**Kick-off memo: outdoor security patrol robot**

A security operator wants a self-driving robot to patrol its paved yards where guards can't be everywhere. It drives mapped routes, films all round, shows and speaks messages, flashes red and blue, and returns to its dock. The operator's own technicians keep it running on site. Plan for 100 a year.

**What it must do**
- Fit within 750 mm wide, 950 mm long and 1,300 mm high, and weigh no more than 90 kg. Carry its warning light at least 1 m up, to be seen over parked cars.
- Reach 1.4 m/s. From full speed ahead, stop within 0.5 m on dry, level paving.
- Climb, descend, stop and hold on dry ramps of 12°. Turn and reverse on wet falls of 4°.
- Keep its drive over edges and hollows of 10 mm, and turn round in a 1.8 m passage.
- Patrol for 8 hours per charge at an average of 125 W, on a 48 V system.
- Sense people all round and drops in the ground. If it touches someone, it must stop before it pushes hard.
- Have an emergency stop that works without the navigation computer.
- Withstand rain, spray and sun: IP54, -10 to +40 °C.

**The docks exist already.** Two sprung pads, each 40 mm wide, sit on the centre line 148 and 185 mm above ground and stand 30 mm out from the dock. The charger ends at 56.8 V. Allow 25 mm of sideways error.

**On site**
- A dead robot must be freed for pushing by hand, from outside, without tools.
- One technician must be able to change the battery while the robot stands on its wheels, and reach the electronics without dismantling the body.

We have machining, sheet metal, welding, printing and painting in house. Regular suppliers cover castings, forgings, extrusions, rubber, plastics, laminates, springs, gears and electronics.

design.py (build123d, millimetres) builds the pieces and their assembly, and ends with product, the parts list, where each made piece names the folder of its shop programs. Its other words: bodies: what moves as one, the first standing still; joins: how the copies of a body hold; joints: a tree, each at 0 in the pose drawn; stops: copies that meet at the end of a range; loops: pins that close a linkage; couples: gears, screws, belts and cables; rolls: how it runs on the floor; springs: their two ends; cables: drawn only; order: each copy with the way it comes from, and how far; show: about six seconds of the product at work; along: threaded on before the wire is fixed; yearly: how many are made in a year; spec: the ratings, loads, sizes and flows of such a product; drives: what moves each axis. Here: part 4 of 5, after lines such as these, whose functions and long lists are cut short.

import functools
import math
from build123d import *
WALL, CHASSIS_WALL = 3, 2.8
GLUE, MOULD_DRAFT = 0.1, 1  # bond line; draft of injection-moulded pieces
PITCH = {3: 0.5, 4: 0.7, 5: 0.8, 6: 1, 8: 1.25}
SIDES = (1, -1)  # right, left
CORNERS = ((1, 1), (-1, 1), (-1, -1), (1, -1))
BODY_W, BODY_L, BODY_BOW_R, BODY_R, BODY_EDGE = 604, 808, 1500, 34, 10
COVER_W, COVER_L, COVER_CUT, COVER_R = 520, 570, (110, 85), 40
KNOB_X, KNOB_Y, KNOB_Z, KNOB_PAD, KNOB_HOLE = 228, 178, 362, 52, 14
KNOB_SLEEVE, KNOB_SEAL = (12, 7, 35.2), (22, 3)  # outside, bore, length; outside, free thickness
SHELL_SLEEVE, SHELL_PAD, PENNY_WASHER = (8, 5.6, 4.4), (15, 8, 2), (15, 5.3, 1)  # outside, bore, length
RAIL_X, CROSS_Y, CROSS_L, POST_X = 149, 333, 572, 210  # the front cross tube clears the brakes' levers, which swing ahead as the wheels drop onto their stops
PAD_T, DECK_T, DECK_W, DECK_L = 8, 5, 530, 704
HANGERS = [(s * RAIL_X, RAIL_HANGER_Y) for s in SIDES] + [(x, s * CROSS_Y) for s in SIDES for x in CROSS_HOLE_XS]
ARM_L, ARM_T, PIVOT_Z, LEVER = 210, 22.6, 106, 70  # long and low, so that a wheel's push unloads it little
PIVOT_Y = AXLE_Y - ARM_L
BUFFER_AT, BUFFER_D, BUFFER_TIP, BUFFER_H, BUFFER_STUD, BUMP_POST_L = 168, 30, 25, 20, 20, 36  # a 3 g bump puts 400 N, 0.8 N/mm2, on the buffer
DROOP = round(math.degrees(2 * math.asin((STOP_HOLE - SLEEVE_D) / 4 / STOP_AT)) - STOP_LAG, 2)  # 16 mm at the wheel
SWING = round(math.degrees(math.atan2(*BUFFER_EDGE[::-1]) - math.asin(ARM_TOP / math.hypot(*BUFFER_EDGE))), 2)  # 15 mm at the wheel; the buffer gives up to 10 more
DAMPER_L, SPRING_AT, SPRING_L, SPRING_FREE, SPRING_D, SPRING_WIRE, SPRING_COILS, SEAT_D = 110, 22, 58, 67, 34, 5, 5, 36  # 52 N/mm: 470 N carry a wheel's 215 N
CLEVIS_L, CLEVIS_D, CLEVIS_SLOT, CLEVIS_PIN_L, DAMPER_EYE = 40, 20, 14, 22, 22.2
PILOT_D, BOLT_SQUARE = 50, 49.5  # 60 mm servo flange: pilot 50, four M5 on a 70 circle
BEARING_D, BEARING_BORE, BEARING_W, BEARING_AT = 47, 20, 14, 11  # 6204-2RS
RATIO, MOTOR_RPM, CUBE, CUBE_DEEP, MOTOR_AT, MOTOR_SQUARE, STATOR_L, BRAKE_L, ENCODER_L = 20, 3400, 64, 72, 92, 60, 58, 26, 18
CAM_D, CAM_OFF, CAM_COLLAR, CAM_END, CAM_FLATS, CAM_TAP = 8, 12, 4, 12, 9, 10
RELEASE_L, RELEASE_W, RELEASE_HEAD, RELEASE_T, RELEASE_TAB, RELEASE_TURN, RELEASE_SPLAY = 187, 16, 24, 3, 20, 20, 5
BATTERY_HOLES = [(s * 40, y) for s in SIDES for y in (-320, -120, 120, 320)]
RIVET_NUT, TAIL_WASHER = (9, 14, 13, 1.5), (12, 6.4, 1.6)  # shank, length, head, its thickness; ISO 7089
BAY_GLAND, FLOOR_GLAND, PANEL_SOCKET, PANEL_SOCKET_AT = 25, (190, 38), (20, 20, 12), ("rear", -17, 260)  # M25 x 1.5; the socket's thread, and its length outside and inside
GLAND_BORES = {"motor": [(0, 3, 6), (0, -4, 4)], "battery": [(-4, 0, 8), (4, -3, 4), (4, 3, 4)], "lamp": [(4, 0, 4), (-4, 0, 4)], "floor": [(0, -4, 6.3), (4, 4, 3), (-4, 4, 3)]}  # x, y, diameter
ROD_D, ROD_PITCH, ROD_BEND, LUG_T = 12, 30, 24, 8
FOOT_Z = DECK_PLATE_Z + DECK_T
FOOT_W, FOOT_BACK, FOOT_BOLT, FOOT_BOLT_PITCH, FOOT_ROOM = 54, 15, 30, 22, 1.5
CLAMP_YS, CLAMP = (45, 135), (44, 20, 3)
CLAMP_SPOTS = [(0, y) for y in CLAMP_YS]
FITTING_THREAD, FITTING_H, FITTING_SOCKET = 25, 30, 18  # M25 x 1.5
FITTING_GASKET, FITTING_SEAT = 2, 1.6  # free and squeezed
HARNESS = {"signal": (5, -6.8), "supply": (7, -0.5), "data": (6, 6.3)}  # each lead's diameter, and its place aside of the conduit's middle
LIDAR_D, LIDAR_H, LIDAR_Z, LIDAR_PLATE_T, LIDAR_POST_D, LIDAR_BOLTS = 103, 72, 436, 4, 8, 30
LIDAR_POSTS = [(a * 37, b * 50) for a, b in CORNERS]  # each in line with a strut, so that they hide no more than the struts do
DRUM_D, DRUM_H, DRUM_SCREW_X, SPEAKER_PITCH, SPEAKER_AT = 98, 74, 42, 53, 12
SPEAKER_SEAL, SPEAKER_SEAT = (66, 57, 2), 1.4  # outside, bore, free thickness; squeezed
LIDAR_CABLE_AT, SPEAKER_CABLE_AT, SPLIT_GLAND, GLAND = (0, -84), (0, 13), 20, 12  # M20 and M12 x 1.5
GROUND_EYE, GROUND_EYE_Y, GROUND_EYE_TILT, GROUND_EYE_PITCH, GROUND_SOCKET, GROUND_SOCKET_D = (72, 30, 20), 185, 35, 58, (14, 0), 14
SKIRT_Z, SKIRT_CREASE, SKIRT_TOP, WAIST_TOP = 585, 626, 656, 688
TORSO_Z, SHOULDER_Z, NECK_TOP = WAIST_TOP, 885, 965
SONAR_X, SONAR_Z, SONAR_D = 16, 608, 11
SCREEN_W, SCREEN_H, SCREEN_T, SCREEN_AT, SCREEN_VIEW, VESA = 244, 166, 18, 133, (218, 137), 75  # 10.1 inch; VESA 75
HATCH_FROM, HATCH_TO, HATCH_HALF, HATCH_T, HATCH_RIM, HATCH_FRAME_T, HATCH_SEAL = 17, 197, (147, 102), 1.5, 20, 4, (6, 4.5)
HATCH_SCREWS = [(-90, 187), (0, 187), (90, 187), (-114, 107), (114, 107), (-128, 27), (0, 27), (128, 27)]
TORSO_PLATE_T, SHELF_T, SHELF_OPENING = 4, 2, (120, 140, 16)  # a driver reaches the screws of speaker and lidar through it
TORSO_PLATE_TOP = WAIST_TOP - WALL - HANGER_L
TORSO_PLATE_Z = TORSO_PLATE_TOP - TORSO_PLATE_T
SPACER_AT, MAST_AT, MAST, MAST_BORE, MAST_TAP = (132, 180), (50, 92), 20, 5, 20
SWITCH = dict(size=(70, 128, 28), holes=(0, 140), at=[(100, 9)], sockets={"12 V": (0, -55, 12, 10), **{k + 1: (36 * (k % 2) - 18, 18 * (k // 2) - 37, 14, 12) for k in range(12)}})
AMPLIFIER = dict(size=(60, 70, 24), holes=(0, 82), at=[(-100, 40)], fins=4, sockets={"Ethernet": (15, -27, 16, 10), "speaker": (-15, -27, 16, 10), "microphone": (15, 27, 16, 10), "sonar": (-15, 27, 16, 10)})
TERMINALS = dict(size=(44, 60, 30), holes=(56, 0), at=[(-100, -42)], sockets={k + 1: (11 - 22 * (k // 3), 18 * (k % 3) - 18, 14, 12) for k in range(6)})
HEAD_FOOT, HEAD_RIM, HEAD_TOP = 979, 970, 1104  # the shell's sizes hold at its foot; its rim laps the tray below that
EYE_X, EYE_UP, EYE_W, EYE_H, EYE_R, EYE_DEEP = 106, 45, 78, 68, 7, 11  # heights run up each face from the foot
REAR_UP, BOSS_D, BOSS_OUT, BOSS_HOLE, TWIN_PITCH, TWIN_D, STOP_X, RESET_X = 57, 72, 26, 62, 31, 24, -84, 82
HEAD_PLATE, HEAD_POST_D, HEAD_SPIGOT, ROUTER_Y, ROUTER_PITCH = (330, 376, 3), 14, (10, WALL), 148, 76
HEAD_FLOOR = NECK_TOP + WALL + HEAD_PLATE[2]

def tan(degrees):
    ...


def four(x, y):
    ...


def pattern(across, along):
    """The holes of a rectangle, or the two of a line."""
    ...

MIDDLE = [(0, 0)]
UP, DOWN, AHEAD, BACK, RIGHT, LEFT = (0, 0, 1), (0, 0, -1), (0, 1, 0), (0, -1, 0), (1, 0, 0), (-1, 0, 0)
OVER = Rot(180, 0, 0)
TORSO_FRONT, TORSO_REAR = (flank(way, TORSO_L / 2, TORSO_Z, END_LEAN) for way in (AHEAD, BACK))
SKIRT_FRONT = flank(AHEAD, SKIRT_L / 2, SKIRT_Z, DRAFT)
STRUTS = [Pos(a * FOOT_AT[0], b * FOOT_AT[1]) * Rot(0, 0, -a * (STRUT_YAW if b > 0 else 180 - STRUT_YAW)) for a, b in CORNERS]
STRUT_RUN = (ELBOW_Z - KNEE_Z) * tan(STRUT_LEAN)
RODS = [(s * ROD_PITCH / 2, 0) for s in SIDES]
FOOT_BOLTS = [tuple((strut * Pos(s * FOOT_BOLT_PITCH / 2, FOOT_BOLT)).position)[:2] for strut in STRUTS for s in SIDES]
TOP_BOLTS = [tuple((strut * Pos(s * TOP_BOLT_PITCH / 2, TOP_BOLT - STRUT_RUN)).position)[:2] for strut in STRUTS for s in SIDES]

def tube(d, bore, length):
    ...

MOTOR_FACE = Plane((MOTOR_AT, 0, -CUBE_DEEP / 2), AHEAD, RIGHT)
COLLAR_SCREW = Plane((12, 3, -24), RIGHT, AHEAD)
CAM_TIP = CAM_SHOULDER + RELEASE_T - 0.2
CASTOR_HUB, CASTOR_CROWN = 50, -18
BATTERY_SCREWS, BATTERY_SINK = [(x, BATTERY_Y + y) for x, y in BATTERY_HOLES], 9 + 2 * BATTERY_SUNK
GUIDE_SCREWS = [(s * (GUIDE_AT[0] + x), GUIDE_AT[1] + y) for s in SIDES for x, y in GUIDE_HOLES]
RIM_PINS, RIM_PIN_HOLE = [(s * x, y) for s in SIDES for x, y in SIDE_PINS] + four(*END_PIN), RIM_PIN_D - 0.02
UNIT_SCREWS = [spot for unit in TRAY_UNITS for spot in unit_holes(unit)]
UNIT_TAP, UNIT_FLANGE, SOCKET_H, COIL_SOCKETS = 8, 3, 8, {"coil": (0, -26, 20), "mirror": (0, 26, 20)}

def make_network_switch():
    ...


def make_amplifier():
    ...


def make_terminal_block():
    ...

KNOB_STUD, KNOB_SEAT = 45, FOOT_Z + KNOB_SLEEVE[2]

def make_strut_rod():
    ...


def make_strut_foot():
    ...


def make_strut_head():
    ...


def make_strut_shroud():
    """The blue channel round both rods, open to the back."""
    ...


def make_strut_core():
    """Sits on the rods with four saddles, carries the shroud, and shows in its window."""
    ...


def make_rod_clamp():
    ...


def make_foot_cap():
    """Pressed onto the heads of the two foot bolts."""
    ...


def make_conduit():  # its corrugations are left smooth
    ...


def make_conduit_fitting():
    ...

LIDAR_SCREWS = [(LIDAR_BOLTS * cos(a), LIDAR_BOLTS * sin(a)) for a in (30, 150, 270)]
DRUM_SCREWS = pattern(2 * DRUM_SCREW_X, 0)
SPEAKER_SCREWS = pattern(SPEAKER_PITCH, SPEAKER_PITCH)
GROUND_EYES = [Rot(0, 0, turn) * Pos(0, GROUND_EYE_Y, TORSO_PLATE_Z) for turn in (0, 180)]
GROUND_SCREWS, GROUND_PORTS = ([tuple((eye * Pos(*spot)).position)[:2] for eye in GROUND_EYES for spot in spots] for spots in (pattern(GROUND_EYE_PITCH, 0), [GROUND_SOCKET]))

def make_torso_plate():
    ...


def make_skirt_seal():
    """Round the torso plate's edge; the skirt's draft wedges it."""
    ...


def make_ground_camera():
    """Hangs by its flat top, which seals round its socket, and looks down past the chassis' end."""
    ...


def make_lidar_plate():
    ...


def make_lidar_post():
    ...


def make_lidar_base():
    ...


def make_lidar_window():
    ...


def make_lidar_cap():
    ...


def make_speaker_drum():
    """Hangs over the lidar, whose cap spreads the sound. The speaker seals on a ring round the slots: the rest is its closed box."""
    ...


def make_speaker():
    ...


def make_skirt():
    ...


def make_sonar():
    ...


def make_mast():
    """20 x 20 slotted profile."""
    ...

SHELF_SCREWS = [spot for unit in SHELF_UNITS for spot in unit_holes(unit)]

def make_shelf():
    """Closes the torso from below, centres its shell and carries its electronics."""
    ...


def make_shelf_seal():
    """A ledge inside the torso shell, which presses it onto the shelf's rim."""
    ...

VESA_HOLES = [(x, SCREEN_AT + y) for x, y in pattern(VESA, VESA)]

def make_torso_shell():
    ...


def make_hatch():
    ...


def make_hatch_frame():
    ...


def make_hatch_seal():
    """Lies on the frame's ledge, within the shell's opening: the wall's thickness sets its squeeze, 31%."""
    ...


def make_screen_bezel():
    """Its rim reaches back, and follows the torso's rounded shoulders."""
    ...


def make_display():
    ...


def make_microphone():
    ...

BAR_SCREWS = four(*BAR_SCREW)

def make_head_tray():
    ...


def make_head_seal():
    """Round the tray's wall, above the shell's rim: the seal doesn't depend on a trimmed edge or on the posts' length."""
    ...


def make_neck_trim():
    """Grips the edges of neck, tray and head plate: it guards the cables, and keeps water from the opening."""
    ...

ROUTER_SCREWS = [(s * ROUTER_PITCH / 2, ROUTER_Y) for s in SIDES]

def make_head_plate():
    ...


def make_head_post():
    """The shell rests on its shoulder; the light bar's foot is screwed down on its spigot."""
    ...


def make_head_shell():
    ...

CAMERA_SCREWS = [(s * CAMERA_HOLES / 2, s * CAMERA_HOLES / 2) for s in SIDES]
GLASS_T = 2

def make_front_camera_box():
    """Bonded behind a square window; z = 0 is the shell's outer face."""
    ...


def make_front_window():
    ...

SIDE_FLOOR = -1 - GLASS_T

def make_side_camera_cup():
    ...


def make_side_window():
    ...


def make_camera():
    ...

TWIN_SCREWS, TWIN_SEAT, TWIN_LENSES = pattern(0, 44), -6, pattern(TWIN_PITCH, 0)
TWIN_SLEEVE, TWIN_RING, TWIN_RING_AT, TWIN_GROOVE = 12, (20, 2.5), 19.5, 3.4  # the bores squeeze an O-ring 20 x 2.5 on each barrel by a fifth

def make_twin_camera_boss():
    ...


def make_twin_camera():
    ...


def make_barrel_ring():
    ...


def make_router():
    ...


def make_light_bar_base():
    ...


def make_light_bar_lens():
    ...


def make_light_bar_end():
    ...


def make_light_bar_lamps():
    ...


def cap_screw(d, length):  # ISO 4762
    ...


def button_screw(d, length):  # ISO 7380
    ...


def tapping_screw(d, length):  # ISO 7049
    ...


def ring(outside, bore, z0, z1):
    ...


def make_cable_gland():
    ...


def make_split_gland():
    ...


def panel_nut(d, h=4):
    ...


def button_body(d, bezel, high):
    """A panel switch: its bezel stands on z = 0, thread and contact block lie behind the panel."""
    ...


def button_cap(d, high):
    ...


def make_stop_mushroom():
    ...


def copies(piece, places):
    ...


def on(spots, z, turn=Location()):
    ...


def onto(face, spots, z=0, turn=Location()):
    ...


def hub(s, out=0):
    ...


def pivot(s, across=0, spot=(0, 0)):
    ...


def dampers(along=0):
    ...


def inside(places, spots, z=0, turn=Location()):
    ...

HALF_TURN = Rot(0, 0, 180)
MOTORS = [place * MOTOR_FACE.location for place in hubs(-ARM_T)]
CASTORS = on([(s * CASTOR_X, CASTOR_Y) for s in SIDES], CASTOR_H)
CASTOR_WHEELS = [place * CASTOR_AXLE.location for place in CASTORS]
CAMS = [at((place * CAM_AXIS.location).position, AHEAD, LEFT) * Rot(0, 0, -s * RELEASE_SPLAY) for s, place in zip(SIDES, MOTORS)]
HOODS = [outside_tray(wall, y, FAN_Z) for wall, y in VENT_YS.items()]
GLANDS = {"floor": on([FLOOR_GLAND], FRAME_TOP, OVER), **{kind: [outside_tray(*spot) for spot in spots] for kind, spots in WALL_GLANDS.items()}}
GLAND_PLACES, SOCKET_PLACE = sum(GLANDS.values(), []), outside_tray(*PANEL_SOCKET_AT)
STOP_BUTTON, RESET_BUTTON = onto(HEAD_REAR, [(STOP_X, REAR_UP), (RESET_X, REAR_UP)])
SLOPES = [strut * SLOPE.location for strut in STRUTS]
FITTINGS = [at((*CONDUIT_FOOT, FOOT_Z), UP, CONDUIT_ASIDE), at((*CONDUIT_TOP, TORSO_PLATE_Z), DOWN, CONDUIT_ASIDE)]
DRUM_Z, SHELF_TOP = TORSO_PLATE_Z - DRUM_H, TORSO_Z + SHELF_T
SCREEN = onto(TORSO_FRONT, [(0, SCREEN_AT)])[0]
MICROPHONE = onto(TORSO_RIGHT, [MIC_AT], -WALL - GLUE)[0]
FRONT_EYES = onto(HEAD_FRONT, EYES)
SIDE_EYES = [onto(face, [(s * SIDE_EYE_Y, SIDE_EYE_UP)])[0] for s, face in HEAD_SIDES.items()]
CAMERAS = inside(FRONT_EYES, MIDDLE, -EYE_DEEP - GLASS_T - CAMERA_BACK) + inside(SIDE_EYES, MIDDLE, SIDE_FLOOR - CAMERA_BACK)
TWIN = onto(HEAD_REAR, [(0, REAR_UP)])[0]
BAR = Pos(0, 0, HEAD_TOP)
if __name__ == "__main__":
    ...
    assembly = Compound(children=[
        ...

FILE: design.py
        *copies(tube(KNOB_SEAL[0], KNOB_SLEEVE[0], KNOB_SEAL[1]), on(four(KNOB_X, KNOB_Y), KNOB_SEAT - KNOB_SEAL[1])),  # Knob seal
        *copies(make_strut_foot(), inside(STRUTS, MIDDLE, FOOT_Z)),  # Strut foot
        *copies(make_strut_rod(), inside(STRUTS, RODS, FOOT_Z)),  # Strut rod
        *copies(make_strut_head(), inside(STRUTS, [(0, -STRUT_RUN)], TORSO_PLATE_Z - LUG_T)),  # Strut head
        *copies(make_strut_core(), SLOPES),  # Strut core
        *copies(make_strut_shroud(), SLOPES),  # Strut shroud
        *copies(make_rod_clamp(), inside(SLOPES, CLAMP_SPOTS, -ROD_D / 2, OVER)),  # Rod clamp
        *copies(tapping_screw(4.2, 19), inside(SLOPES, CLAMP_SPOTS, -ROD_D / 2 - CLAMP[2], OVER)),  # Clamp screw
        *copies(cap_screw(8, 22), on(FOOT_BOLTS, FOOT_Z + LUG_T)),  # Foot bolt
        *copies(make_foot_cap(), inside(STRUTS, [(0, FOOT_BOLT)], FOOT_Z + LUG_T)),  # Foot cap
        *copies(cap_screw(8, 12), on(TOP_BOLTS, TORSO_PLATE_TOP)),  # Top bolt
        *copies(make_conduit_fitting(), FITTINGS),  # Conduit fitting
        *copies(tube(31, FITTING_THREAD, FITTING_GASKET), FITTINGS),  # Fitting gasket
        *copies(panel_nut(FITTING_THREAD, 5), [FITTINGS[0] * Pos(0, 0, -DECK_T - 5), FITTINGS[1] * Pos(0, 0, -TORSO_PLATE_T - 5)]),  # Fitting nut
        make_conduit(),  # Conduit-1
        Pos(0, 0, TORSO_PLATE_Z) * make_torso_plate(),  # Torso plate-1
        Pos(0, 0, TORSO_PLATE_Z) * make_skirt_seal(),  # Skirt seal-1
        Pos(*SPEAKER_CABLE_AT, TORSO_PLATE_TOP) * make_cable_gland(),  # Cable gland-1
        Pos(*LIDAR_CABLE_AT, TORSO_PLATE_TOP) * make_split_gland(),  # Split gland-1
        Pos(*LIDAR_CABLE_AT, TORSO_PLATE_Z - 5) * panel_nut(SPLIT_GLAND, 5),  # Gland nut-1
        *copies(make_ground_camera(), GROUND_EYES),  # Ground camera
        *copies(button_screw(4, 10), on(GROUND_SCREWS, TORSO_PLATE_TOP)),  # Ground camera screw
        Pos(0, 0, DRUM_Z) * make_speaker_drum(),  # Speaker drum-1
        Pos(0, 0, DRUM_Z + SPEAKER_AT - SPEAKER_SEAT) * tube(*SPEAKER_SEAL),  # Speaker seal-1
        Pos(0, 0, DRUM_Z + SPEAKER_AT) * make_speaker(),  # Speaker-1
        *copies(tapping_screw(3.5, 9.5), on(SPEAKER_SCREWS, DRUM_Z + SPEAKER_AT + 2)),  # Speaker screw
        *copies(tapping_screw(4.2, 16), on(DRUM_SCREWS, TORSO_PLATE_TOP)),  # Drum screw
        *copies(make_lidar_post(), on(LIDAR_POSTS, LIDAR_Z)),  # Lidar post
        Pos(0, 0, LIDAR_Z - LIDAR_PLATE_T) * make_lidar_plate(),  # Lidar plate-1
        *copies(button_screw(4, 12), on(LIDAR_POSTS, TORSO_PLATE_TOP) + on(LIDAR_POSTS, LIDAR_Z - LIDAR_PLATE_T, OVER)),  # Post screw
        Pos(0, 0, LIDAR_Z) * make_lidar_base(),  # Lidar base-1
        Pos(0, 0, LIDAR_Z) * make_lidar_window(),  # Lidar window-1
        Pos(0, 0, LIDAR_Z) * make_lidar_cap(),  # Lidar cap-1
        *copies(button_screw(4, 10), on(LIDAR_SCREWS, LIDAR_Z - LIDAR_PLATE_T, OVER)),  # Lidar screw
        *copies(make_mast(), on(four(*MAST_AT), TORSO_PLATE_TOP)),  # Mast
        *copies(button_screw(6, 16), on(four(*SPACER_AT) + four(*MAST_AT), TORSO_PLATE_Z, OVER)),  # Torso screw
        make_skirt(),  # Skirt-1
        *copies(ring(10, 6.4, 0, WALL), on(four(*SPACER_AT), WAIST_TOP - WALL)),  # Skirt sleeve
        onto(SKIRT_FRONT, [(0, SONAR_Z - SKIRT_Z)])[0] * make_sonar(),  # Sonar-1
        Pos(0, 0, TORSO_Z) * make_shelf(),  # Shelf-1
        *copies(make_network_switch(), on(SWITCH["at"], SHELF_TOP)),  # Network switch
        *copies(make_amplifier(), on(AMPLIFIER["at"], SHELF_TOP)),  # Amplifier
        *copies(make_terminal_block(), on(TERMINALS["at"], SHELF_TOP)),  # Terminal block
        *copies(button_screw(6, 16), on(four(*SPACER_AT), SHELF_TOP)),  # Shelf screw
        make_torso_shell(),  # Torso shell-1
        make_shelf_seal(),  # Shelf seal-1
        onto(TORSO_REAR, MIDDLE, -WALL - GLUE - HATCH_FRAME_T)[0] * make_hatch_frame(),  # Hatch frame-1
        onto(TORSO_REAR, MIDDLE, -WALL - GLUE)[0] * make_hatch_seal(),  # Hatch seal-1
        TORSO_REAR.location * make_hatch(),  # Hatch-1
        *copies(button_screw(4, 10), onto(TORSO_REAR, HATCH_SCREWS, HATCH_T)),  # Hatch screw
        SCREEN * make_display(),  # Display-1
        SCREEN * make_screen_bezel(),  # Screen bezel-1
        *copies(button_screw(4, 10), onto(TORSO_FRONT, VESA_HOLES, -WALL, OVER)),  # Display screw
        MICROPHONE * make_microphone(),  # Microphone-1
        *copies(ring(10, 6.4, 0, 2 * WALL), on(four(*MAST_AT), NECK_TOP - WALL)),  # Neck sleeve
        make_head_tray(),  # Head tray-1
        make_head_seal(),  # Head seal-1
        Pos(0, 0, NECK_TOP + WALL) * make_head_plate(),  # Head plate-1
        *copies(cap_screw(6, 25), on(four(*MAST_AT), HEAD_FLOOR)),  # Neck screw
        make_neck_trim(),  # Neck trim-1
        *copies(make_head_post(), on(BAR_SCREWS, HEAD_FLOOR)),  # Head post
        *copies(ring(10, 5.3, 0, WALL), on(BAR_SCREWS, NECK_TOP)),  # Head sleeve
        *copies(tube(*PENNY_WASHER), on(BAR_SCREWS, NECK_TOP, OVER)),  # Head washer
        *copies(button_screw(5, 16), on(BAR_SCREWS, NECK_TOP - PENNY_WASHER[2], OVER)),  # Head screw
        Pos(0, ROUTER_Y, HEAD_FLOOR) * make_router(),  # Router-1
        *copies(button_screw(4, 10), on(ROUTER_SCREWS, NECK_TOP + WALL, OVER)),  # Router screw
        make_head_shell(),  # Head shell-1
        *copies(make_front_camera_box(), FRONT_EYES),  # Front camera box
        *copies(make_front_window(), inside(FRONT_EYES, MIDDLE, -EYE_DEEP - GLASS_T)),  # Front window
        *copies(make_side_camera_cup(), SIDE_EYES),  # Side camera cup
        *copies(make_side_window(), inside(SIDE_EYES, MIDDLE, SIDE_FLOOR)),  # Side window
        *copies(make_camera(), CAMERAS),  # Camera
        *copies(tapping_screw(2.2, 6.5), inside(CAMERAS, CAMERA_SCREWS, -1.6, OVER)),  # Camera screw
        TWIN * make_twin_camera_boss(),  # Twin camera boss-1
        TWIN * make_twin_camera(),  # Twin camera-1
        *copies(make_barrel_ring(), inside([TWIN], TWIN_LENSES, TWIN_RING_AT)),  # Barrel ring
        *copies(button_screw(3, 8), inside([TWIN], TWIN_SCREWS, BOSS_OUT)),  # Twin camera screw
        STOP_BUTTON * button_body(16, 20, 4),  # Stop button-1
        STOP_BUTTON * make_stop_mushroom(),  # Stop button head-1
        STOP_BUTTON * Pos(0, 0, -WALL - 4) * panel_nut(16),  # Stop button nut-1
        RESET_BUTTON * button_body(22, 29, 3),  # Reset button-1
        RESET_BUTTON * button_cap(22, 2),  # Reset button cap-1
        RESET_BUTTON * Pos(0, 0, -WALL - 4) * panel_nut(22),  # Reset button nut-1
        BAR * make_light_bar_base(),  # Light bar base-1
        BAR * make_light_bar_lamps(),  # Light bar lamps-1
        BAR * make_light_bar_lens(),  # Blue lamp lens-1
        BAR * HALF_TURN * make_light_bar_lens(),  # Red lamp lens-1
        BAR * make_light_bar_end(),  # Right clear lens-1
        BAR * HALF_TURN * make_light_bar_end(),  # Left clear lens-1
        *copies(button_screw(5, 16), on(BAR_SCREWS, HEAD_TOP + 4)),  # Light bar screw
    ])


# ================================================================ the product

STEEL, PLATE, BAR_STOCK, STAINLESS = "mild steel S235", "aluminium 5052-H32", "aluminium 6061-T6", "stainless steel 304"
WHITE, BLUE, BLACK, GREY = "#f3f2ee paint", "#2fa6d6", "black paint", "dark grey paint"


def made(material, finish, *names, **more):
    return {name: {"folder": name.lower().replace(" ", "_"), "material": material, "finish": finish, **more} for name in names}


def bought(what, material, finish, grams, threads=None, **more):
    return {"bought": what, "material": material, "finish": finish, "grams": grams, **({"threads": threads} if threads else {}), **more}


def standard(what, *names):
    return {name: {"bought": what, "finish": "stainless steel"} for name in names}


def threads(spots, d, z0, z1, male=False, pitch=None, plane=Plane.XY):
    return [{"male": male, "d": d, "pitch": pitch or PITCH[d], "from": list(plane.from_local_coords((*spot, z0))), "to": list(plane.from_local_coords((*spot, z1)))} for spot in spots]


def foam(what, grams, finish="black"):
    """Drawn at its free thickness, into what squeezes it."""
    return bought(what, "foam", finish, grams)


def panel_switch(what, d, finish, grams):
    return bought(what, STAINLESS, finish, grams, threads(MIDDLE, d, -12, 0, True, 1))


def each(name, count, first=1):
    return [f"{name}-{k}" for k in range(first, first + count)]


def share(name, count, k):
    """The k-th set of count copies."""
    return each(name, count, (k - 1) * count + 1)


def one(k, *names):
    return [f"{name}-{k}" for name in names]


def put(names, way=None, travel=60, **more):
    return {"put": [names] if isinstance(names, str) else names, **({"from": list(way), "travel": travel} if way is not None else {}), **more}


def group(name, *steps):
    return {"group": name, "steps": list(steps)}


def outward(place, sign=1):
    """The way that a place's z axis points."""
    return [sign * v for v in place.z_axis.direction]


def drive_steps(k, s):
    out, inward = (s, 0, 0), (-s, 0, 0)
    return [
        group(f"hub {k}", put(f"Hub housing-{k}"), *[put(one(n, "Bearing inner ring", "Bearing outer ring"), out) for n in (2 * k - 1, 2 * k)], put(f"Bore circlip-{k}", out), put(f"Axle-{k}", inward, 90),
              put(f"Axle key-{k}", path=[[0, 0, 5], [s * 40, 0, 0]]), put(f"Shaft seal-{k}", out)),
        group(f"gearmotor {k}", put(one(k, "Reducer case", "Reducer output", "Reducer input")), put(one(k, "Motor stator", "Motor rotor", "Motor brake", "Brake cam", "Motor encoder"), UP), put(share("Motor screw", 4, k), UP, 120),
              *[put(part, outward(MOTORS[k - 1] * COLLAR_SCREW.location)) for part in one(k, "Collar screw", "Reducer cap")],
              *[put(part, AHEAD) for part in one(k, "Release lever", "Lever washer", "Lever screw")]),
        group(f"wheel {k}", put(f"Wheel rim-{k}"), put(f"Tyre-{k}", out)),
        group(f"coil-over {k}", put(one(k, "Damper body", "Damper rod")), put(f"Coil spring-{k}", AHEAD, 90), put(f"Spring clevis-{k}", AHEAD)),
        group(f"drive {k}", put(f"Swing arm-{k}"), put(f"Pivot bush-{2 * k - 1}", RIGHT), put(f"Pivot bush-{2 * k}", LEFT), put(f"@coil-over {k}", BACK), put(f"Clevis pin-{k}", out), put(f"@hub {k}", out),
              put(f"@gearmotor {k}", inward), put(share("Hub screw", 4, k), out, 90), put(f"Wheel hub-{k}", out), put(f"Hub cap-{k}", out), put(f"Axle screw-{k}", out),
              put(f"@wheel {k}", out), put(share("Wheel screw", 4, k), out), put(f"Stop sleeve-{k}", out)),
        put(one(k, "Buffer stud", "Bump buffer"), DOWN), put(f"@drive {k}", DOWN, 330), put([*share("Arm shim", 2, k), *share("Eye shim", 2, k)], DOWN, 30),
        put([*share("Pivot pin", 2, k), f"Cheek pin-{k}"], out), put([*share("Pivot shim", 2, k), f"Pin shim-{k}"], inward, 10), put([*share("Pivot clip", 2, k), f"Pin clip-{k}"], DOWN, 20),
    ]


def strut_steps(k):
    out, back = STRUTS[k - 1].y_axis.direction, outward(SLOPES[k - 1], -1)
    return [
        group(f"shroud {k}", put(f"Strut shroud-{k}"), put(f"Strut core-{k}", back)),
        group(f"strut {k}", put(f"Strut foot-{k}"), put(share("Strut rod", 2, k), UP), put(f"Strut head-{k}", UP), put(f"@shroud {k}", out, 90), put(share("Rod clamp", 2, k), back), put(share("Clamp screw", 2, k), back)),
        put(f"@strut {k}", UP), put(share("Foot bolt", 2, k), UP), put(f"Foot cap-{k}", path=[[0, 0, 15], list(out * 80)]),
    ]


def camera_steps(k, holder, window, place):
    return [put(holder, outward(place, -1)), put(window, outward(place)), put(f"Camera-{k}", outward(place, -1)), put(share("Camera screw", 2, k), outward(place, -1), 30)]


def vent_steps(k):
    out, back = outward(HOODS[k - 1]), outward(HOODS[k - 1], -1)
    return [put(f"Filter box-{k}", back), put(f"Vent hood-{k}", out), put(share("Vent screw", 4, k), back), put(f"Air filter-{k}", UP, 90)]


def lens_steps(lens, lamp, a, b):
    return [put(lens, (-a, -b, 0)), put(f"Corner lamp-{lamp}", (-a, 0, 0)), put(f"Corner lamp-{lamp + 4}", (0, -b, 0))]


LENSES = ("Right lamp lens-1", "Left lamp lens-1", "Right lamp lens-2", "Left lamp lens-2")
RIM_FLANGES = each("Side flange", 2) + each("End flange", 4)
EYE_PARTS = list(zip(each("Front camera box", 2) + each("Side camera cup", 2), each("Front window", 2) + each("Side window", 2), FRONT_EYES + SIDE_EYES))
REAR_OUT, REAR_IN = outward(TWIN), outward(TWIN, -1)
HATCH_OUT = outward(TORSO_REAR.location)
SHELF_NUTS = each("Unit nut", len(SHELF_SCREWS), len(UNIT_SCREWS) + 1)

ORDER = [
    put(each("Long rail", 2)), put("Cross tube-1", AHEAD), put("Cross tube-2", BACK), put(each("Castor pad", 2), DOWN), put(each("Cheek", 4), DOWN), put(each("Corner post", 4), UP), put(each("Post pad", 4), UP),
    put(each("Bump post", 2), DOWN), put(each("Bump pad", 2), DOWN), put(each("Battery tray nut", 2), BACK),
    *drive_steps(1, 1), *drive_steps(2, -1),
    group("electronics", put("Electronics tray-1"), put(each("Standoff", 4), DOWN), put(each("Unit nut", len(UNIT_SCREWS)), DOWN),
          *[put(f"{kind.capitalize()} gland-{k}", outward(place)) for kind, places in GLANDS.items() for k, place in enumerate(places, 1)],
          *[put(f"Bay gland nut-{k}", outward(place, -1)) for k, place in enumerate(GLAND_PLACES, 1)], put("Panel socket-1", BACK), put("Socket nut-1", AHEAD),
          *vent_steps(1), *vent_steps(2), put(one(1, "Fan frame", "Fan rotor"), RIGHT), put("Fan guard-1", RIGHT), put(each("Fan screw", 4), RIGHT), put(each("Corner seal", 4), UP, 110),
          put([*one(1, "Computer", "Converter", "Fuse holder", "Inertial unit", "Contactor", "Precharge unit", "Charging diode", "Safety relay", "Brake chopper"), *each("Servo drive", 2)], UP, 110),
          put(each("Unit screw", len(UNIT_SCREWS)), UP, 110), put("Control board-1", UP, 110), put(each("Board screw", 4), UP, 110)),
    put(each("Hanger", len(HANGERS)), DOWN, 120), put(each("Hanger bolt", len(HANGERS)), UP, 140), put("@electronics", UP, 120), put(each("Tray screw", 4), UP, 120),
    group("belly", put("Belly plate-1"), put([*each("End bumper", 2), *each("Side bumper", 2)], DOWN), put(each("Rim pin", len(RIM_PINS)), UP), put([*each("Battery guide", 2), "Brake resistor-1"], UP),
          put([*each("Guide screw", len(GUIDE_SCREWS)), *each("Resistor screw", 4)], UP), put(each("Safety edge", 2), UP)),
    put("@belly", DOWN, 240), put(each("Belly screw", len(HANGERS)), DOWN, 120),
    *[step for k in (1, 2) for step in (put(one(k, "Castor plate", "Castor fork", "Castor wheel", "Castor tread"), DOWN, 200), put(share("Castor screw", 4, k), DOWN, 220))],
    group("deck", put("Deck plate-1"), put(each("Knob nut", 4), DOWN), put("Tray seal-1", DOWN), put(each("Deck filler", 2), UP), put("Fitting gasket-1", UP), put("Conduit fitting-1", UP), put("Fitting nut-1", DOWN)), put("@deck", UP), put(each("Deck plate screw", 4), UP),
    group("chassis skin", put("Chassis shell-1"), *[step for k, (lens, corner) in enumerate(zip(LENSES, CORNERS), 1) for step in lens_steps(lens, k, *corner)], put("Panel frame-1", AHEAD), put(RIM_FLANGES, DOWN),
          put(one(1, "Power button", "Power button cap"), UP), put("Switch nut-2", DOWN), put("Bay seal-1", DOWN), put("Cover gasket-1", UP)),
    put("@chassis skin", UP, 280), *[put(each(name, 4), UP) for name in ("Shell sleeve", "Shell pad", "Shell washer", "Shell screw")],
    put(each("Corner block", 4), UP, 240), put(each("Block sleeve", 8), UP, 240), put(each("Block screw", 8), UP, 240),
    *[step for k in range(1, 5) for step in strut_steps(k)], put("Conduit-1", in_place="threaded"),  # the hose is bent into place by hand
    group("speaker", put("Speaker drum-1"), put("Speaker seal-1", UP, 80), put("Speaker-1", UP, 80), put(each("Speaker screw", 4), UP, 80)),
    group("lidar", put("Lidar plate-1"), put(one(1, "Lidar base", "Lidar window", "Lidar cap"), UP), put(each("Lidar screw", 3), DOWN), put(each("Lidar post", 4), UP, 90), put(each("Post screw", 4, 5), DOWN)),
    group("torso frame", put("Torso plate-1"), put("Skirt seal-1", UP), put(one(1, "Cable gland", "Split gland"), UP), put("Gland nut-1", DOWN), put(each("Ground camera", 2), DOWN), put(each("Ground camera screw", 4), UP),
          put("Fitting gasket-2", DOWN), put("Conduit fitting-2", DOWN), put("Fitting nut-2", UP), put("@speaker", DOWN), put(each("Drum screw", 2), UP), put("@lidar", DOWN, 170), put(each("Post screw", 4), UP),
          put([*each("Mast", 4), *each("Hanger", 4, len(HANGERS) + 1)], UP), put(each("Torso screw", 8), DOWN)),
    put("@torso frame", UP, 200), put(each("Top bolt", 8), UP, 110),
    group("skirt", put("Skirt-1"), put("Sonar-1", outward(SKIRT_FRONT.location, -1))), put("@skirt", UP, 400), put(each("Skirt sleeve", 4), UP),
    group("shelf", put("Shelf-1"), put(SHELF_NUTS, DOWN), put(one(1, "Network switch", "Amplifier", "Terminal block"), UP), put(each("Unit screw", len(SHELF_SCREWS), len(UNIT_SCREWS) + 1), UP)), put("@shelf", UP, 300), put(each("Shelf screw", 4), UP),
    group("torso skin", put("Torso shell-1"), put("Hatch frame-1", outward(TORSO_REAR.location, -1), 40), put("Microphone-1", outward(MICROPHONE, -1), 40), put("Display-1", outward(SCREEN)), put(each("Display screw", 4), outward(SCREEN, -1)), put("Screen bezel-1", outward(SCREEN)), put("Shelf seal-1", DOWN)),
    put("@torso skin", UP, 300), put(each("Neck sleeve", 4), UP),
    group("head floor", put("Head tray-1"), put("Head plate-1", UP), put(each("Head post", 4), UP), *[put(each(name, 4), DOWN) for name in ("Head sleeve", "Head washer", "Head screw")],
          put("Router-1", UP), put(each("Router screw", 2), DOWN), put("Head seal-1", DOWN)),
    put("@head floor", UP), put(each("Neck screw", 4), UP, 160), put("Neck trim-1", UP),
    group("twin camera", put("Twin camera-1"), put(each("Barrel ring", 2), REAR_OUT)),
    group("head skin", put("Head shell-1"), *[step for k, parts in enumerate(EYE_PARTS, 1) for step in camera_steps(k, *parts)], put("Twin camera boss-1", REAR_OUT), put("@twin camera", REAR_IN), put(each("Twin camera screw", 2), REAR_OUT),
          put(one(1, "Stop button", "Stop button head"), REAR_OUT), put("Stop button nut-1", REAR_IN), put(one(1, "Reset button", "Reset button cap"), REAR_OUT), put("Reset button nut-1", REAR_IN),
          put(one(1, "Light bar base", "Light bar lamps", "Blue lamp lens", "Red lamp lens", "Right clear lens", "Left clear lens"), UP)),
    put("@head skin", UP, 160), put(each("Light bar screw", 4), UP, 90),
    put("Hatch seal-1", HATCH_OUT), put("Hatch-1", HATCH_OUT), put(each("Hatch screw", len(HATCH_SCREWS)), HATCH_OUT),
    # the deck cover slides in from the left, between the struts and under the lidar
    put("Deck cover-1", path=[[0, 0, 7], [-COVER_W - 60, 0, 0]]),
    *[step for k in range(1, 5) for step in (group(f"knob {k}", put(f"Cover knob-{k}"), put(f"Knob sleeve-{k}", DOWN), put(f"Knob seal-{k}", DOWN)), put(f"@knob {k}", UP))],
    # the robot stands on its wheels: the battery slides in through the service opening, and is plugged in; so is the panel, which closes it
    group("battery", put("Battery tray-1"), put("Battery-1", UP), put(each("Battery screw", len(BATTERY_SCREWS)), DOWN)),
    put("@battery", BACK, BODY_L + 20), put(each("Battery tray washer", 2), BACK, 90), put(each("Battery tray screw", 2), BACK, 90),
    group("panel", put("Service panel-1"), put(each("Charging strip", 2), BACK), put(each("Terminal sleeve", 4), AHEAD), put(each("Terminal washer", 4), AHEAD), put(each("Terminal screw", 4), AHEAD), put(one(1, "Key switch", "Key barrel"), BACK), put("Switch nut-1", AHEAD)),
    put("@panel", BACK), put(each("Panel screw", 4), BACK),
]

JOINS = [
    # Every machine screw without a lock nut is set with medium threadlocker; that is not listed
    # MIG fillet welds on the frame, TIG on the struts, TIG stitches along the bumpers
    *[[f"Long rail-{k}", other, "weld"] for k in (1, 2) for other in (*each("Cross tube", 2), f"Castor pad-{k}", f"Bump post-{k}", *share("Cheek", 2, k))],
    *[[*one(k, "Bump post", "Bump pad"), "weld"] for k in (1, 2)],
    *[[f"Castor pad-{k}", "Cross tube-2", "weld"] for k in (1, 2)],
    *[[f"Corner post-{k}", other, "weld"] for k in range(1, 5) for other in (f"Cross tube-{(k + 1) // 2}", f"Post pad-{k}")],
    *[[rod, end, "weld"] for k in range(1, 5) for rod in share("Strut rod", 2, k) for end in one(k, "Strut foot", "Strut head")],
    *[[part, f"Swing arm-{k}", "press"] for k in (1, 2) for part in (*share("Pivot bush", 2, k), f"Clevis pin-{k}")],
    *[[part, f"Hub housing-{k}", "press"] for k in (1, 2) for part in (*share("Bearing outer ring", 2, k), f"Shaft seal-{k}")],
    *[[part, f"Axle-{k}", "press"] for k in (1, 2) for part in share("Bearing inner ring", 2, k)],
    *[[*one(k, "Tyre", "Wheel rim"), "glue"] for k in (1, 2)],
    *[[*one(k, "Reducer input", "Motor rotor"), "clamp"] for k in (1, 2)],
    *[[*one(k, "Reducer cap", "Reducer case"), "press"] for k in (1, 2)],
    # self-clinching: the sheet flows into a groove of each shank, which is drawn plain
    *[[part, "Electronics tray-1", "press"] for part in each("Standoff", 4) + each("Unit nut", len(UNIT_SCREWS))],
    *[[nut, "Shelf-1", "press"] for nut in SHELF_NUTS], *[[nut, "Deck plate-1", "press"] for nut in each("Knob nut", 4)],
    *[[nut, "Cross tube-2", "crimp"] for nut in each("Battery tray nut", 2)], *[[pin, "Belly plate-1", "press"] for pin in each("Rim pin", len(RIM_PINS))],
    *[[*one(k, "Air filter", "Filter box"), "press"] for k in (1, 2)], ["Speaker seal-1", "Speaker drum-1", "glue"],
    *[[part, "Electronics tray-1", "glue"] for part in each("Corner seal", 4)], ["Skirt seal-1", "Torso plate-1", "glue"], ["Shelf seal-1", "Torso shell-1", "glue"],

    *[[part, "Deck plate-1", "glue"] for part in ("Tray seal-1", *each("Deck filler", 2))], ["Hatch seal-1", "Hatch frame-1", "glue"], ["Head seal-1", "Head tray-1", "glue"],
    *[[*one(k, "Knob sleeve", "Cover knob"), "glue"] for k in range(1, 5)],
    *[[bumper, "Belly plate-1", "weld"] for bumper in each("End bumper", 2) + each("Side bumper", 2)],
    *[[f"Safety edge-{k}", part, "glue"] for k in (1, 2) for part in ("Belly plate-1", f"End bumper-{k}", *each("Side bumper", 2))],
    *[[part, "Chassis shell-1", "glue"] for part in (*LENSES, *RIM_FLANGES, "Panel frame-1", "Bay seal-1", "Cover gasket-1")],
    *[[lamp, lens, "glue"] for lamp, lens in zip(each("Corner lamp", 8), 2 * LENSES)],
    *[[*one(k, "Strut shroud", "Strut core"), "glue"] for k in range(1, 5)],
    *[[f"Foot cap-{k}", bolt, "press"] for k in range(1, 5) for bolt in share("Foot bolt", 2, k)],
    *[["Conduit-1", fitting, "press"] for fitting in each("Conduit fitting", 2)],  # pushed in until the fitting's claws catch a corrugation
    ["Sonar-1", "Skirt-1", "glue"], ["Hatch frame-1", "Torso shell-1", "glue"], ["Microphone-1", "Torso shell-1", "glue"], ["Screen bezel-1", "Display-1", "glue"], ["Twin camera boss-1", "Head shell-1", "glue"],
    *[[holder, other, "glue"] for holder, window, _ in EYE_PARTS for other in ("Head shell-1", window)],
    # a bed of silicone keeps rain from the holes behind the screen and under the light bar's feet, and seals the filter boxes
    ["Screen bezel-1", "Torso shell-1", "glue"], ["Light bar base-1", "Head shell-1", "glue"], *[[box, "Electronics tray-1", "glue"] for box in each("Filter box", 2)],
    *[[part, "Light bar base-1", "glue"] for part in one(1, "Light bar lamps", "Blue lamp lens", "Red lamp lens", "Right clear lens", "Left clear lens")],
]

MOTOR = "brushless servo motor 48 V 250 W, 0.8 N m, 2.4 N m peak, 3000 rpm, 3400 max, 60 mm flange, with 1 N m spring brake, its latching hand release, and 1024-line encoder, IP65"
REDUCER = "right-angle planetary reducer 20:1, 60 mm flange, 44 N m, keyed shaft 14"
DAMPER = "oil damper, 110 between eyes, stroke 20, rod end M8"
CASTOR = "swivel castor, top plate 120 x 100, 160 x 40 rubber, 40 trail, 100 kg"
LIDAR = "16-line lidar, 100 m, PoE 8 W, IP67"
LIGHT_BAR = "LED warning beacon, mini lightbar, red and blue, 12 V 18 W, IP66"
KEY, POWER = "key switch 19 mm, 17 across flats, 60 V DC 5 A, IP67 with potted leads", "push button 19 mm, momentary, 12 V 2 A, IP67 with potted leads"
STOP, RESET = "emergency stop button 16 mm, twist release, 2 NC, IP65", "push button 22 mm, momentary, 12 V 2 A, IP65"
AXIAL_FAN, BUFFER = "axial fan 80 x 80 x 25, 12 V 2 W, 64 m3/h, IP55", "tapered rubber buffer with stud 30 x 20, M8 x 20, 175 N/mm"

PIECES = {
    **made(STEEL, GREY, "Long rail", "Cross tube", "Corner post", "Post pad", "Castor pad", "Cheek", "Bump post", "Bump pad"),
    **made(STEEL, BLACK, "Release lever"),
    **made(BAR_STOCK, "anodised aluminium", "Swing arm", "Hub housing", "Hub cap", "Hanger", "Lidar post", "Head post", "Knob sleeve"),
    **made(BAR_STOCK, "anodised aluminium", "Spring clevis", threads=threads(MIDDLE, 8, 0, CLEVIS_SLOT)),
    **made(BAR_STOCK, "#3a3c40 anodised aluminium", "Wheel rim"),
    **made("aluminium 6063-T6", "anodised aluminium", "Mast", "Battery guide"),
    **made("aluminium 6063-T6", BLACK, "Side bumper"),
    **made("steel C45", "zinc steel", "Axle"),
    **made("stainless steel 303", "stainless steel", "Pivot pin", "Cheek pin", "Wheel hub"),
    **made("spring steel", "zinc steel", "Coil spring"),
    **made("rubber NR", "black rubber", "Tyre"),
    **made("rubber EPDM", "black rubber", "Stop sleeve", "Corner block"),
    **made(STAINLESS, "stainless steel", "Block sleeve", "Shell sleeve"),
    **made("brass C360", "brass", "Terminal sleeve"),
    **made(PLATE, "anodised aluminium", "Electronics tray", "Deck plate", "Deck filler", "Rod clamp", "Shelf", "Hatch frame", "Head plate", "Battery tray"),
    **made(PLATE, BLACK, "Belly plate", "End bumper", "Lidar plate"),
    **made(PLATE, WHITE, "Torso plate", "Hatch"),
    **made(STAINLESS, "stainless steel", "Strut foot", "Strut rod", "Strut head"),
    **made("copper", "nickel", "Charging strip"),
    **made("FR4", "green", "Control board"),
    **made("ASA", WHITE, "Chassis shell", "Deck cover", "Skirt", "Torso shell", "Head tray", "Head shell"),
    **made("PA12", WHITE, "Service panel", "Twin camera boss", "Front camera box"),
    **made("PA12", "white plastic", "Panel frame", "Vent hood", "Filter box"),
    **made("ASA", f"{BLUE} plastic", "Strut shroud"),
    **made("ASA", "white plastic", "Strut core", "Side flange", "End flange"),
    **made("rubber EPDM", f"{BLUE} rubber", "Foot cap"),
    **made("PA12", BLACK, "Side camera cup"),
    **made("PA12", GREY, "Speaker drum"),
    **made("PA12", "#85868b paint", "Screen bezel"),
    **made("ABS", "#b4b0d2 paint", "Right lamp lens", "Left lamp lens"),
    **standard("ISO4762 M4x10", "Collar screw"), **standard("ISO4762 M5x40", "Hub screw"), **standard("ISO4762 M5x16", "Motor screw"), **standard("ISO4762 M6x16", "Hanger bolt"), **standard("ISO4762 M6x25", "Neck screw"),
    **standard("ISO4762 M8x12", "Castor screw", "Top bolt"), **standard("ISO4762 M8x22", "Foot bolt"),
    **standard("ISO7380 M6x10", "Wheel screw"), **standard("ISO10642 M8x20", "Axle screw"), **standard("ISO10642 M5x12", "Deck plate screw"), **standard("ISO10642 M4x10", "Battery screw"),
    **standard("ISO7380 M3x8", "Board screw", "Twin camera screw"), **standard("ISO7380 M4x8", "Unit screw", "Resistor screw"), **standard("ISO7380 M4x16", "Guide screw"), **standard("ISO7380 M6x25", "Battery tray screw"),
    **standard("ISO7380 M4x10", "Terminal screw", "Lidar screw", "Hatch screw", "Display screw", "Ground camera screw", "Router screw"), **standard("ISO7380 M4x12", "Post screw"), **standard("ISO7380 M4x25", "Block screw"),
    **standard("ISO7380 M5x10", "Lever screw"), **standard("ISO7380 M5x12", "Shell screw"), **standard("ISO7380 M5x16", "Head screw", "Light bar screw"), **standard("ISO7380 M6x16", "Belly screw", "Torso screw", "Shelf screw"),
    **standard("TAPPING 2.2x6.5", "Camera screw"), **standard("TAPPING 3.5x9.5", "Speaker screw"), **standard("TAPPING 4.2x13", "Panel screw"), **standard("TAPPING 4.2x16", "Drum screw", "Vent screw"),
    **standard("TAPPING 4.2x19", "Clamp screw"), **standard("TAPPING 4.2x38", "Fan screw"), **standard("TAPPING 4.8x13", "Tray screw"),
    **standard("DIN6799 9", "Pivot clip"), **standard("DIN6799 6", "Pin clip"), **standard("ISO2338 8x22", "Clevis pin"), **standard("STANDOFF M3x10", "Standoff"),
    **standard("CLINCH M4", "Unit nut"), **standard("CLINCH M6", "Knob nut"), **standard("ISO7089 M4", "Terminal washer"), **standard("ISO7089 M6", "Battery tray washer"),
    **standard("BEARING 6204", "Bearing inner ring", "Bearing outer ring"),
    **{name: bought("large or penny washer ISO7093 M5, 15 x 1, stainless", STAINLESS, "stainless steel", 1.2) for name in ("Lever washer", "Shell washer", "Head washer")},
    "Barrel ring": {"bought": "ORING 20x2.5", "finish": "black rubber"},
    "Pivot bush": bought("flanged composite bush 12 x 14 x 9, flange 20", "steel", "grey", 3.7),  # steel-backed PTFE: a skidding wheel puts 30 N/mm2 on it, of 140 allowed
    **{name: bought("shim ring DIN 988 12 x 18 x 1", STAINLESS, "stainless steel", 1.1) for name in ("Pivot shim", "Arm shim")},
    **{name: bought("shim ring DIN 988 8 x 14 x 1", STAINLESS, "stainless steel", 0.8) for name in ("Pin shim", "Eye shim")},
    "Buffer stud": bought(BUFFER, "zinc steel", "zinc steel", 17, threads(MIDDLE, 8, 0, BUFFER_STUD, True)),
    "Bump buffer": bought(BUFFER, "rubber NR", "black rubber", 13),
    "Rim pin": bought("locating pin 6 m6 x 22 with collar and tapered nose, stainless", STAINLESS, "stainless steel", 4.6),
    "Battery tray nut": bought("blind rivet nut M6, flat head, sheet 0.5-3, steel", "zinc steel", "zinc steel", 4.3, threads(MIDDLE, 6, -RIVET_NUT[1] / 2, -RIVET_NUT[1])),
    "Bore circlip": bought("bore circlip DIN 472 47 x 1.75, groove 49.5 x 1.85", "spring steel", "blackened spring steel", 6.5, flexible=True),
    "Shaft seal": bought("rotary shaft seal 30 x 47 x 7, type AS, nbr", "rubber", "black rubber", 16),
    "Axle key": bought("parallel key DIN6885 A 6 x 6 x 20, steel C45", "steel C45", "bright steel", 5.3),
    "Damper body": bought(DAMPER, "aluminium", BLACK, 70),
    "Damper rod": bought(DAMPER, "steel", "chrome", 35, threads(MIDDLE, 8, SPRING_AT + SPRING_L, SPRING_AT + SPRING_L + 12, True)),
    "Reducer case": bought(REDUCER, "aluminium", GREY, 1300, threads(pattern(BOLT_SQUARE, BOLT_SQUARE), 5, 0, -13) + threads(pattern(BOLT_SQUARE, BOLT_SQUARE), 5, 0, -12, plane=MOTOR_FACE)),
    "Reducer output": bought(REDUCER, "steel", "bright steel", 380),
    "Reducer input": bought(REDUCER, "steel", "bright steel", 220, threads(MIDDLE, 4, -3.75, -13, plane=COLLAR_SCREW)),
    "Reducer cap": bought("rubber sealing cap for an 8 mm hole, nbr", "rubber", "black rubber", 0.6),
    "Motor stator": bought(MOTOR, "aluminium", BLACK, 750),
    "Motor rotor": bought(MOTOR, "steel", "bright steel", 280),
    "Motor brake": bought(MOTOR, "steel", GREY, 350),
    "Brake cam": bought(MOTOR, "steel", "zinc steel", 35, [thread for s in SIDES for thread in threads(MIDDLE, 5, s * CAM_TIP, s * (CAM_TIP - CAM_TAP))]),
    "Motor encoder": bought(MOTOR, "pa6", "black plastic", 70),
    "Castor plate": bought(CASTOR, "zinc steel", "zinc steel", 520),
    "Castor fork": bought(CASTOR, "zinc steel", "zinc steel", 720),
    "Castor wheel": bought(CASTOR, "PP", "dark grey plastic", 260),
    "Castor tread": bought(CASTOR, "rubber", "black rubber", 390),
    **{f"{kind.capitalize()} gland": bought(f"cable gland M25 x 1.5 with split insert for {' + '.join(f'{d:g}' for *_, d in bores)} mm cable, IP66", "PA6", "black plastic", 16, threads(MIDDLE, BAY_GLAND, 0, -11, True, 1.5))
       for kind, bores in GLAND_BORES.items()},
    "Panel socket": bought("circular panel socket M20 x 1.5, 4 poles, 20 A, keyed, IP67", "PA6", "black plastic", 18, threads(MIDDLE, PANEL_SOCKET[0], 0, -PANEL_SOCKET[2], True, 1.5)),
    "Cable gland": {"bought": "GLAND M12", "finish": "black plastic"},
    "Split gland": bought("cable gland M20 x 1.5 with split insert for one 6.5 mm cable, IP66", "PA6", "black plastic", 10, threads(MIDDLE, SPLIT_GLAND, 0, -11, True, 1.5)),
    **{name: bought("gland locknut M20 x 1.5", "PA6", "black plastic", 2, threads(MIDDLE, SPLIT_GLAND, 0, 5, pitch=1.5)) for name in ("Gland nut", "Socket nut")},
    "Battery": bought("LiFePO4 battery 48 V 20 Ah, 40 A, with management board, 200 W heating film fed by the charger, thermistor and CAN, IP67", "aluminium", "#27425e paint", 10150, threads(BATTERY_HOLES, 4, 0, UNIT_TAP)),
    "Safety edge": bought("pressure-sensitive safety edge, self-adhesive EPDM profile 12 x 12, with 8k2 end resistor, IP67", "rubber EPDM", "black rubber", 140, flexible=True),
    "Computer": bought("fanless computer 12 V 30 W, Ethernet, CAN, USB", "aluminium", BLACK, 1700),
    "Servo drive": bought("servo drive 48 V, 10 A, 25 A peak, CAN, with brake output, encoder output, DC link terminals, quick stop and two-channel safe torque off", "aluminium", "#30507a paint", 380),
    "Brake chopper": bought("brake chopper for a 48 V link, on at 59 V, 15 A", "aluminium", "anodised aluminium", 110),
    "Brake resistor": bought("aluminium-clad brake resistor 5.6 ohm 200 W, IP65", "aluminium", "anodised aluminium", 480),
    "Converter": bought("DC converter 48 V to 12 V 150 W, input up to 75 V, with remote on/off", "aluminium", "anodised aluminium", 450),
    "Contactor": bought("DC contactor 80 V 50 A with mirror contact, coil 12 V 3 W", "PA6", "black plastic", 190),
    "Precharge unit": bought("precharge relay 80 V DC with 22 ohm resistor, coil 12 V 1 W", "PA6", "black plastic", 60),
    "Charging diode": bought("ideal diode module 80 V 20 A", "aluminium", "anodised aluminium", 80),
    "Safety relay": bought("configurable safety relay 12 V 2 W, CAN: two-channel stop input with monitored reset and feedback, two self-resetting 8k2 edge inputs, watchdog input, "
                           "speed and direction monitors for two axes, instant and delayed contacts", "PA6", "yellow plastic", 240),
    "Fuse holder": bought("fuse box 80 V with fuses of 30 A, 15 A and 5 A, and minus busbar", "PA6", "black plastic", 80),
    "Inertial unit": bought("inertial sensor, 9 axes, USB 5 V 0.5 W", "aluminium", "red paint", 70),
    "Network switch": bought("PoE network switch, 12 ports, 12 V 4 W", "aluminium", GREY, 320),
    "Amplifier": bought("network audio amplifier, PoE 5 W, with microphone and sensor inputs", "aluminium", "anodised aluminium", 120),
    "Terminal block": bought("fused terminal block 12 V 10 A, 6 plugs", "PA6", "grey plastic", 90),
    "Fan frame": bought(AXIAL_FAN, "pbt, glass-filled", "black plastic", 44),
    "Fan rotor": bought(AXIAL_FAN, "pbt, glass-filled", "dark grey plastic", 30),
    "Fan guard": bought("finger guard 80 x 80, holes 71.5", "PA6", "black plastic", 7),
    "Air filter": bought("open-cell foam filter mat G3, 80 x 80 x 8", "foam", "dark grey", 2),
    "Tray seal": foam("self-adhesive EPDM foam sealing strip 6 x 6", 10),
    "Corner seal": foam("self-adhesive EPDM foam sealing strip 12 x 12", 2),
    "Bay seal": foam("self-adhesive EPDM foam sealing strip, hollow profile 6 x 4", 10),
    "Corner lamp": bought("LED lamp module 12 V 1 W, IP67", "PC", "white plastic", 8),
    "Key switch": panel_switch(KEY, 19, "stainless steel", 28),
    "Key barrel": bought(KEY, "brass", "chrome", 8),
    "Power button": panel_switch(POWER, 19, "stainless steel", 16),
    "Power button cap": bought(POWER, STAINLESS, "dark grey", 3),
    "Switch nut": bought("panel nut M19 x 1", "brass", "nickel", 5, threads(MIDDLE, 19, 0, 4, pitch=1)),
    "Stop button": panel_switch(STOP, 16, "stainless steel", 10),
    "Stop button head": bought(STOP, "pa6", "red plastic", 4),
    "Stop button nut": bought("panel nut M16 x 1", "brass", "nickel", 4, threads(MIDDLE, 16, 0, 4, pitch=1)),
    "Reset button": panel_switch(RESET, 22, "dark grey", 22),
    "Reset button cap": bought(RESET, "pa6", "#4d5a55 plastic", 3),
    "Reset button nut": bought("panel nut M22 x 1", "brass", "nickel", 6, threads(MIDDLE, 22, 0, 4, pitch=1)),
    "Cover gasket": foam("self-adhesive EPDM foam sealing strip, hollow D profile 9 x 5.5", 18, "white"),
    "Knob seal": bought("flat rubber sealing washer 12 x 22 x 3, EPDM 40 Shore A", "rubber EPDM", "black rubber", 1),
    "Shell pad": bought("flat rubber sealing washer 8 x 15 x 2, EPDM 40 Shore A", "rubber EPDM", "white rubber", 0.3),
    "Cover knob": bought("flat star knob 34 mm with stud M6 x 45", "pa6", "black plastic", 19, threads(MIDDLE, 6, 0, -KNOB_STUD, True)),
    "Conduit": bought("corrugated polyamide conduit hose, 25 outside", "PA6", "black plastic", 35, flexible=True),
    "Conduit fitting": bought(f"conduit fitting M25 x 1.5 with split sealing insert for {' + '.join(str(d) for d, _ in HARNESS.values())} mm cable, IP66", "PA6", "black plastic", 16, threads(MIDDLE, FITTING_THREAD, 0, -13, True, 1.5)),
    "Fitting gasket": bought("flat rubber sealing washer 25 x 31 x 2, EPDM", "rubber EPDM", "black rubber", 0.6),
    **{name: bought("gland locknut M25 x 1.5", "PA6", "black plastic", 3, threads(MIDDLE, FITTING_THREAD, 0, 5, pitch=1.5)) for name in ("Fitting nut", "Bay gland nut")},
    "Speaker": bought("weatherproof loudspeaker 66 x 66 x 35, 8 ohm, 5 W", "zinc steel", BLACK, 138),
    "Lidar base": bought(LIDAR, "aluminium", GREY, 330, threads(LIDAR_SCREWS, 4, 0, UNIT_TAP)),
    "Lidar window": bought(LIDAR, "PC", "#0c2f4d plastic", 400),
    "Lidar cap": bought(LIDAR, "aluminium", "anodised aluminium", 100),
    "Sonar": bought("ultrasonic range sensor, twin transducer, 12 V 0.2 W, IP67", "ABS", "black plastic", 25),
    "Ground camera": bought("depth camera, time of flight, 100 x 70 degrees, PoE 3 W, IP67, with sealing face", "aluminium", BLACK, 70, threads(pattern(GROUND_EYE_PITCH, 0), 4, 0, -UNIT_TAP)),
    "Display": bought("10.1 inch touch display, PoE 10 W, VESA 75, IP65", "glass", "#1d1f24 plastic", 850, threads(pattern(VESA, VESA), 4, 0, UNIT_TAP)),
    "Microphone": bought("microphone array, 4 capsules behind membranes, 5 V 0.2 W", "ABS", "black plastic", 25),
    "Speaker seal": foam("self-adhesive EPDM foam gasket ring 57 x 66 x 2", 0.3),
    "Hatch seal": foam("self-adhesive EPDM foam sealing strip 6 x 4.5", 3),
    "Skirt seal": foam("self-adhesive EPDM foam sealing strip 4 x 4", 4),
    "Shelf seal": foam("self-adhesive EPDM foam sealing strip 6 x 5", 7),
    "Head seal": foam("self-adhesive EPDM foam sealing strip 6 x 5, bevelled", 6, "white"),
    "Neck trim": bought("rubber edge trim, U profile for a 9 mm edge, EPDM", "rubber EPDM", "black rubber", 13, flexible=True),
    "Neck sleeve": bought("round spacer M6 x 6, bore 6.4, outside 10, aluminium", "aluminium", "aluminium", 0.8),
    "Skirt sleeve": bought("round spacer M6 x 3, bore 6.4, outside 10, aluminium", "aluminium", "aluminium", 0.4),
    "Head sleeve": bought("round spacer M5 x 3, bore 5.3, outside 10, aluminium", "aluminium", "aluminium", 0.5),
    "Router": bought("mobile and Wi-Fi router with three aerials, PoE 5 W", "aluminium", GREY, 260, threads(pattern(ROUTER_PITCH, 0), 4, 0, UNIT_TAP)),
    "Camera": bought("low-light network board camera 38 x 38, M12 lens, PoE 2.5 W", "FR4", "black plastic", 30),
    "Twin camera": bought("thermal and daylight twin camera module with sealed barrels, PoE 4 W", "aluminium", "black plastic", 160, threads(TWIN_SCREWS, 3, BOSS_OUT - WALL, BOSS_OUT - WALL - UNIT_TAP)),
    "Front window": bought("tinted toughened glass 76 x 66 x 2", "glass", "#111214 plastic", 25),
    "Side window": bought("tinted toughened glass 48 x 2", "glass", "#111214 plastic", 9),
    "Light bar base": bought(LIGHT_BAR, "aluminium", WHITE, 560),
    "Light bar lamps": bought(LIGHT_BAR, "PC", "chrome", 260),
    "Blue lamp lens": bought(LIGHT_BAR, "PC", "#1557d0 plastic", 80),
    "Red lamp lens": bought(LIGHT_BAR, "PC", "#dc2238 plastic", 80),
    "Right clear lens": bought(LIGHT_BAR, "PC", "clear", 20),
    "Left clear lens": bought(LIGHT_BAR, "PC", "clear", 20),
}

HANDS = ((1, 1, "right"), (2, -1, "left"))
BODIES, JOINTS, LOOPS, STOPS, COUPLES, SPRINGS, DRIVES = {"frame": ["Long rail-1"]}, [], [], [], [], [], []
for k, s, hand in HANDS:
    eye = [s * RAIL_X, PIVOT_Y - DAMPER_L, PIVOT_Z + LEVER]
    BODIES |= {
        f"{hand} arm": [*one(k, "Swing arm", "Clevis pin", "Hub housing", "Bore circlip", "Shaft seal", "Reducer case", "Reducer cap", "Motor stator", "Motor brake", "Motor encoder"), *share("Pivot bush", 2, k), *share("Bearing outer ring", 2, k), *share("Hub screw", 4, k), *share("Motor screw", 4, k)],
        f"{hand} wheel": [*one(k, "Axle", "Axle key", "Wheel hub", "Wheel rim", "Tyre", "Hub cap", "Axle screw", "Reducer output"), *share("Wheel screw", 4, k), *share("Bearing inner ring", 2, k)],
        f"{hand} rotor": one(k, "Motor rotor", "Reducer input", "Collar screw"),
        f"{hand} release": one(k, "Brake cam", "Release lever", "Lever washer", "Lever screw"),
        f"{hand} damper": one(k, "Damper body", "Coil spring"),
        f"{hand} damper rod": one(k, "Damper rod", "Spring clevis"),
        f"{hand} fork": one(k, "Castor fork"),
        f"{hand} castor": one(k, "Castor wheel", "Castor tread"),
    }
    JOINTS += [
        {"name": f"{hand} arm", "type": "hinge", "on": "frame", "moves": f"{hand} arm", "at": list(pivot(s).position), "axis": RIGHT, "range": [-DROOP, SWING]},  # rubber stops at both ends; a wheel drops only into a hollow
        {"name": f"{hand} wheel", "type": "hinge", "on": f"{hand} arm", "moves": f"{hand} wheel", "at": list(hub(s, BEARING_AT + BEARING_W).position), "axis": LEFT},
        {"name": f"{hand} rotor", "type": "hinge", "on": f"{hand} arm", "moves": f"{hand} rotor", "at": list(MOTORS[k - 1].position), "axis": UP},
        {"name": f"{hand} release", "type": "hinge", "on": f"{hand} arm", "moves": f"{hand} release", "at": list(CAMS[k - 1].position), "axis": [0, s, 0], "range": [0, RELEASE_TURN], "holds_by": one(k, "Brake cam", "Motor brake")},
        {"name": f"{hand} damper", "type": "hinge", "on": "frame", "moves": f"{hand} damper", "at": eye, "axis": RIGHT},
        {"name": f"{hand} damper rod", "type": "slide", "on": f"{hand} damper", "moves": f"{hand} damper rod", "at": list(dampers(60)[k - 1].position), "axis": AHEAD},
        {"name": f"{hand} swivel", "type": "hinge", "on": "frame", "moves": f"{hand} fork", "at": list((CASTORS[k - 1] * Pos(0, 0, CASTOR_CROWN)).position), "axis": UP},
        {"name": f"{hand} castor", "type": "hinge", "on": f"{hand} fork", "moves": f"{hand} castor", "at": list(CASTOR_WHEELS[k - 1].position), "axis": LEFT},
    ]
    LOOPS.append({"between": [f"{hand} damper rod", f"{hand} arm"], "at": list(pivot(s, 0, (0, LEVER)).position), "axis": RIGHT})
    STOPS += [{"joint": f"{hand} arm", "at": end, "between": one(k, "Swing arm", stop)} for end, stop in ((-DROOP, "Stop sleeve"), (SWING, "Bump buffer"))]
    COUPLES.append({"follows": f"{hand} rotor", "drive": f"{hand} wheel", "ratio": s * RATIO, "between": one(k, "Reducer input", "Reducer output"), "unit": True})
    SPRINGS.append({"copy": f"Coil spring-{k}", "from": [f"{hand} damper", list(dampers(SPRING_AT)[k - 1].position)], "to": [f"{hand} damper rod", list(dampers(SPRING_AT + SPRING_L)[k - 1].position)]})
    DRIVES.append({"joint": f"{hand} wheel", "by": one(k, "Motor stator", "Motor rotor"), "rated": 14, "peak": 40, "speed": 6 * MOTOR_RPM / RATIO, "brake": True})


# ================================================================ cables
# Their plugs, and the ties that hold them beside each socket, are left out

BEND = 3.5  # radius, in diameters
CORE_RED, CORE_BLACK, POWER_LEAD, DATA_LEAD, SIGNAL_LEAD = "red plastic", "black plastic", "orange plastic", "blue plastic", "grey plastic"


def bends(d, corners):
    """Straight runs between the corners, and an arc round each: points with their directions."""
    points = [Vector(p) for p in corners]
    ways = [(b - a).normalized() for a, b in zip(points, points[1:])]
    through = [(points[0], ways[0])]
    for point, into, out in zip(points[1:], ways, ways[1:]):
        if (reach := BEND * d * tan(into.get_angle(out) / 2)) > 0.5:
            through += [(point - into * reach, into), (point + out * reach, out)]
    through.append((points[-1], ways[-1]))
    return [a for a, b in zip(through, through[1:]) if (a[0] - b[0]).length > 1] + through[-1:]


def laid(d, finish, through, bodies=()):
    return {"d": d, "finish": finish, "through": [[bodies[k] if k < len(bodies) else "frame", [round(v, 2) for v in point], [round(v, 4) for v in way]] for k, (point, way) in enumerate(through)]}


def lead(d, finish, *corners, bodies=()):
    return laid(d, finish, bends(d, corners), bodies)
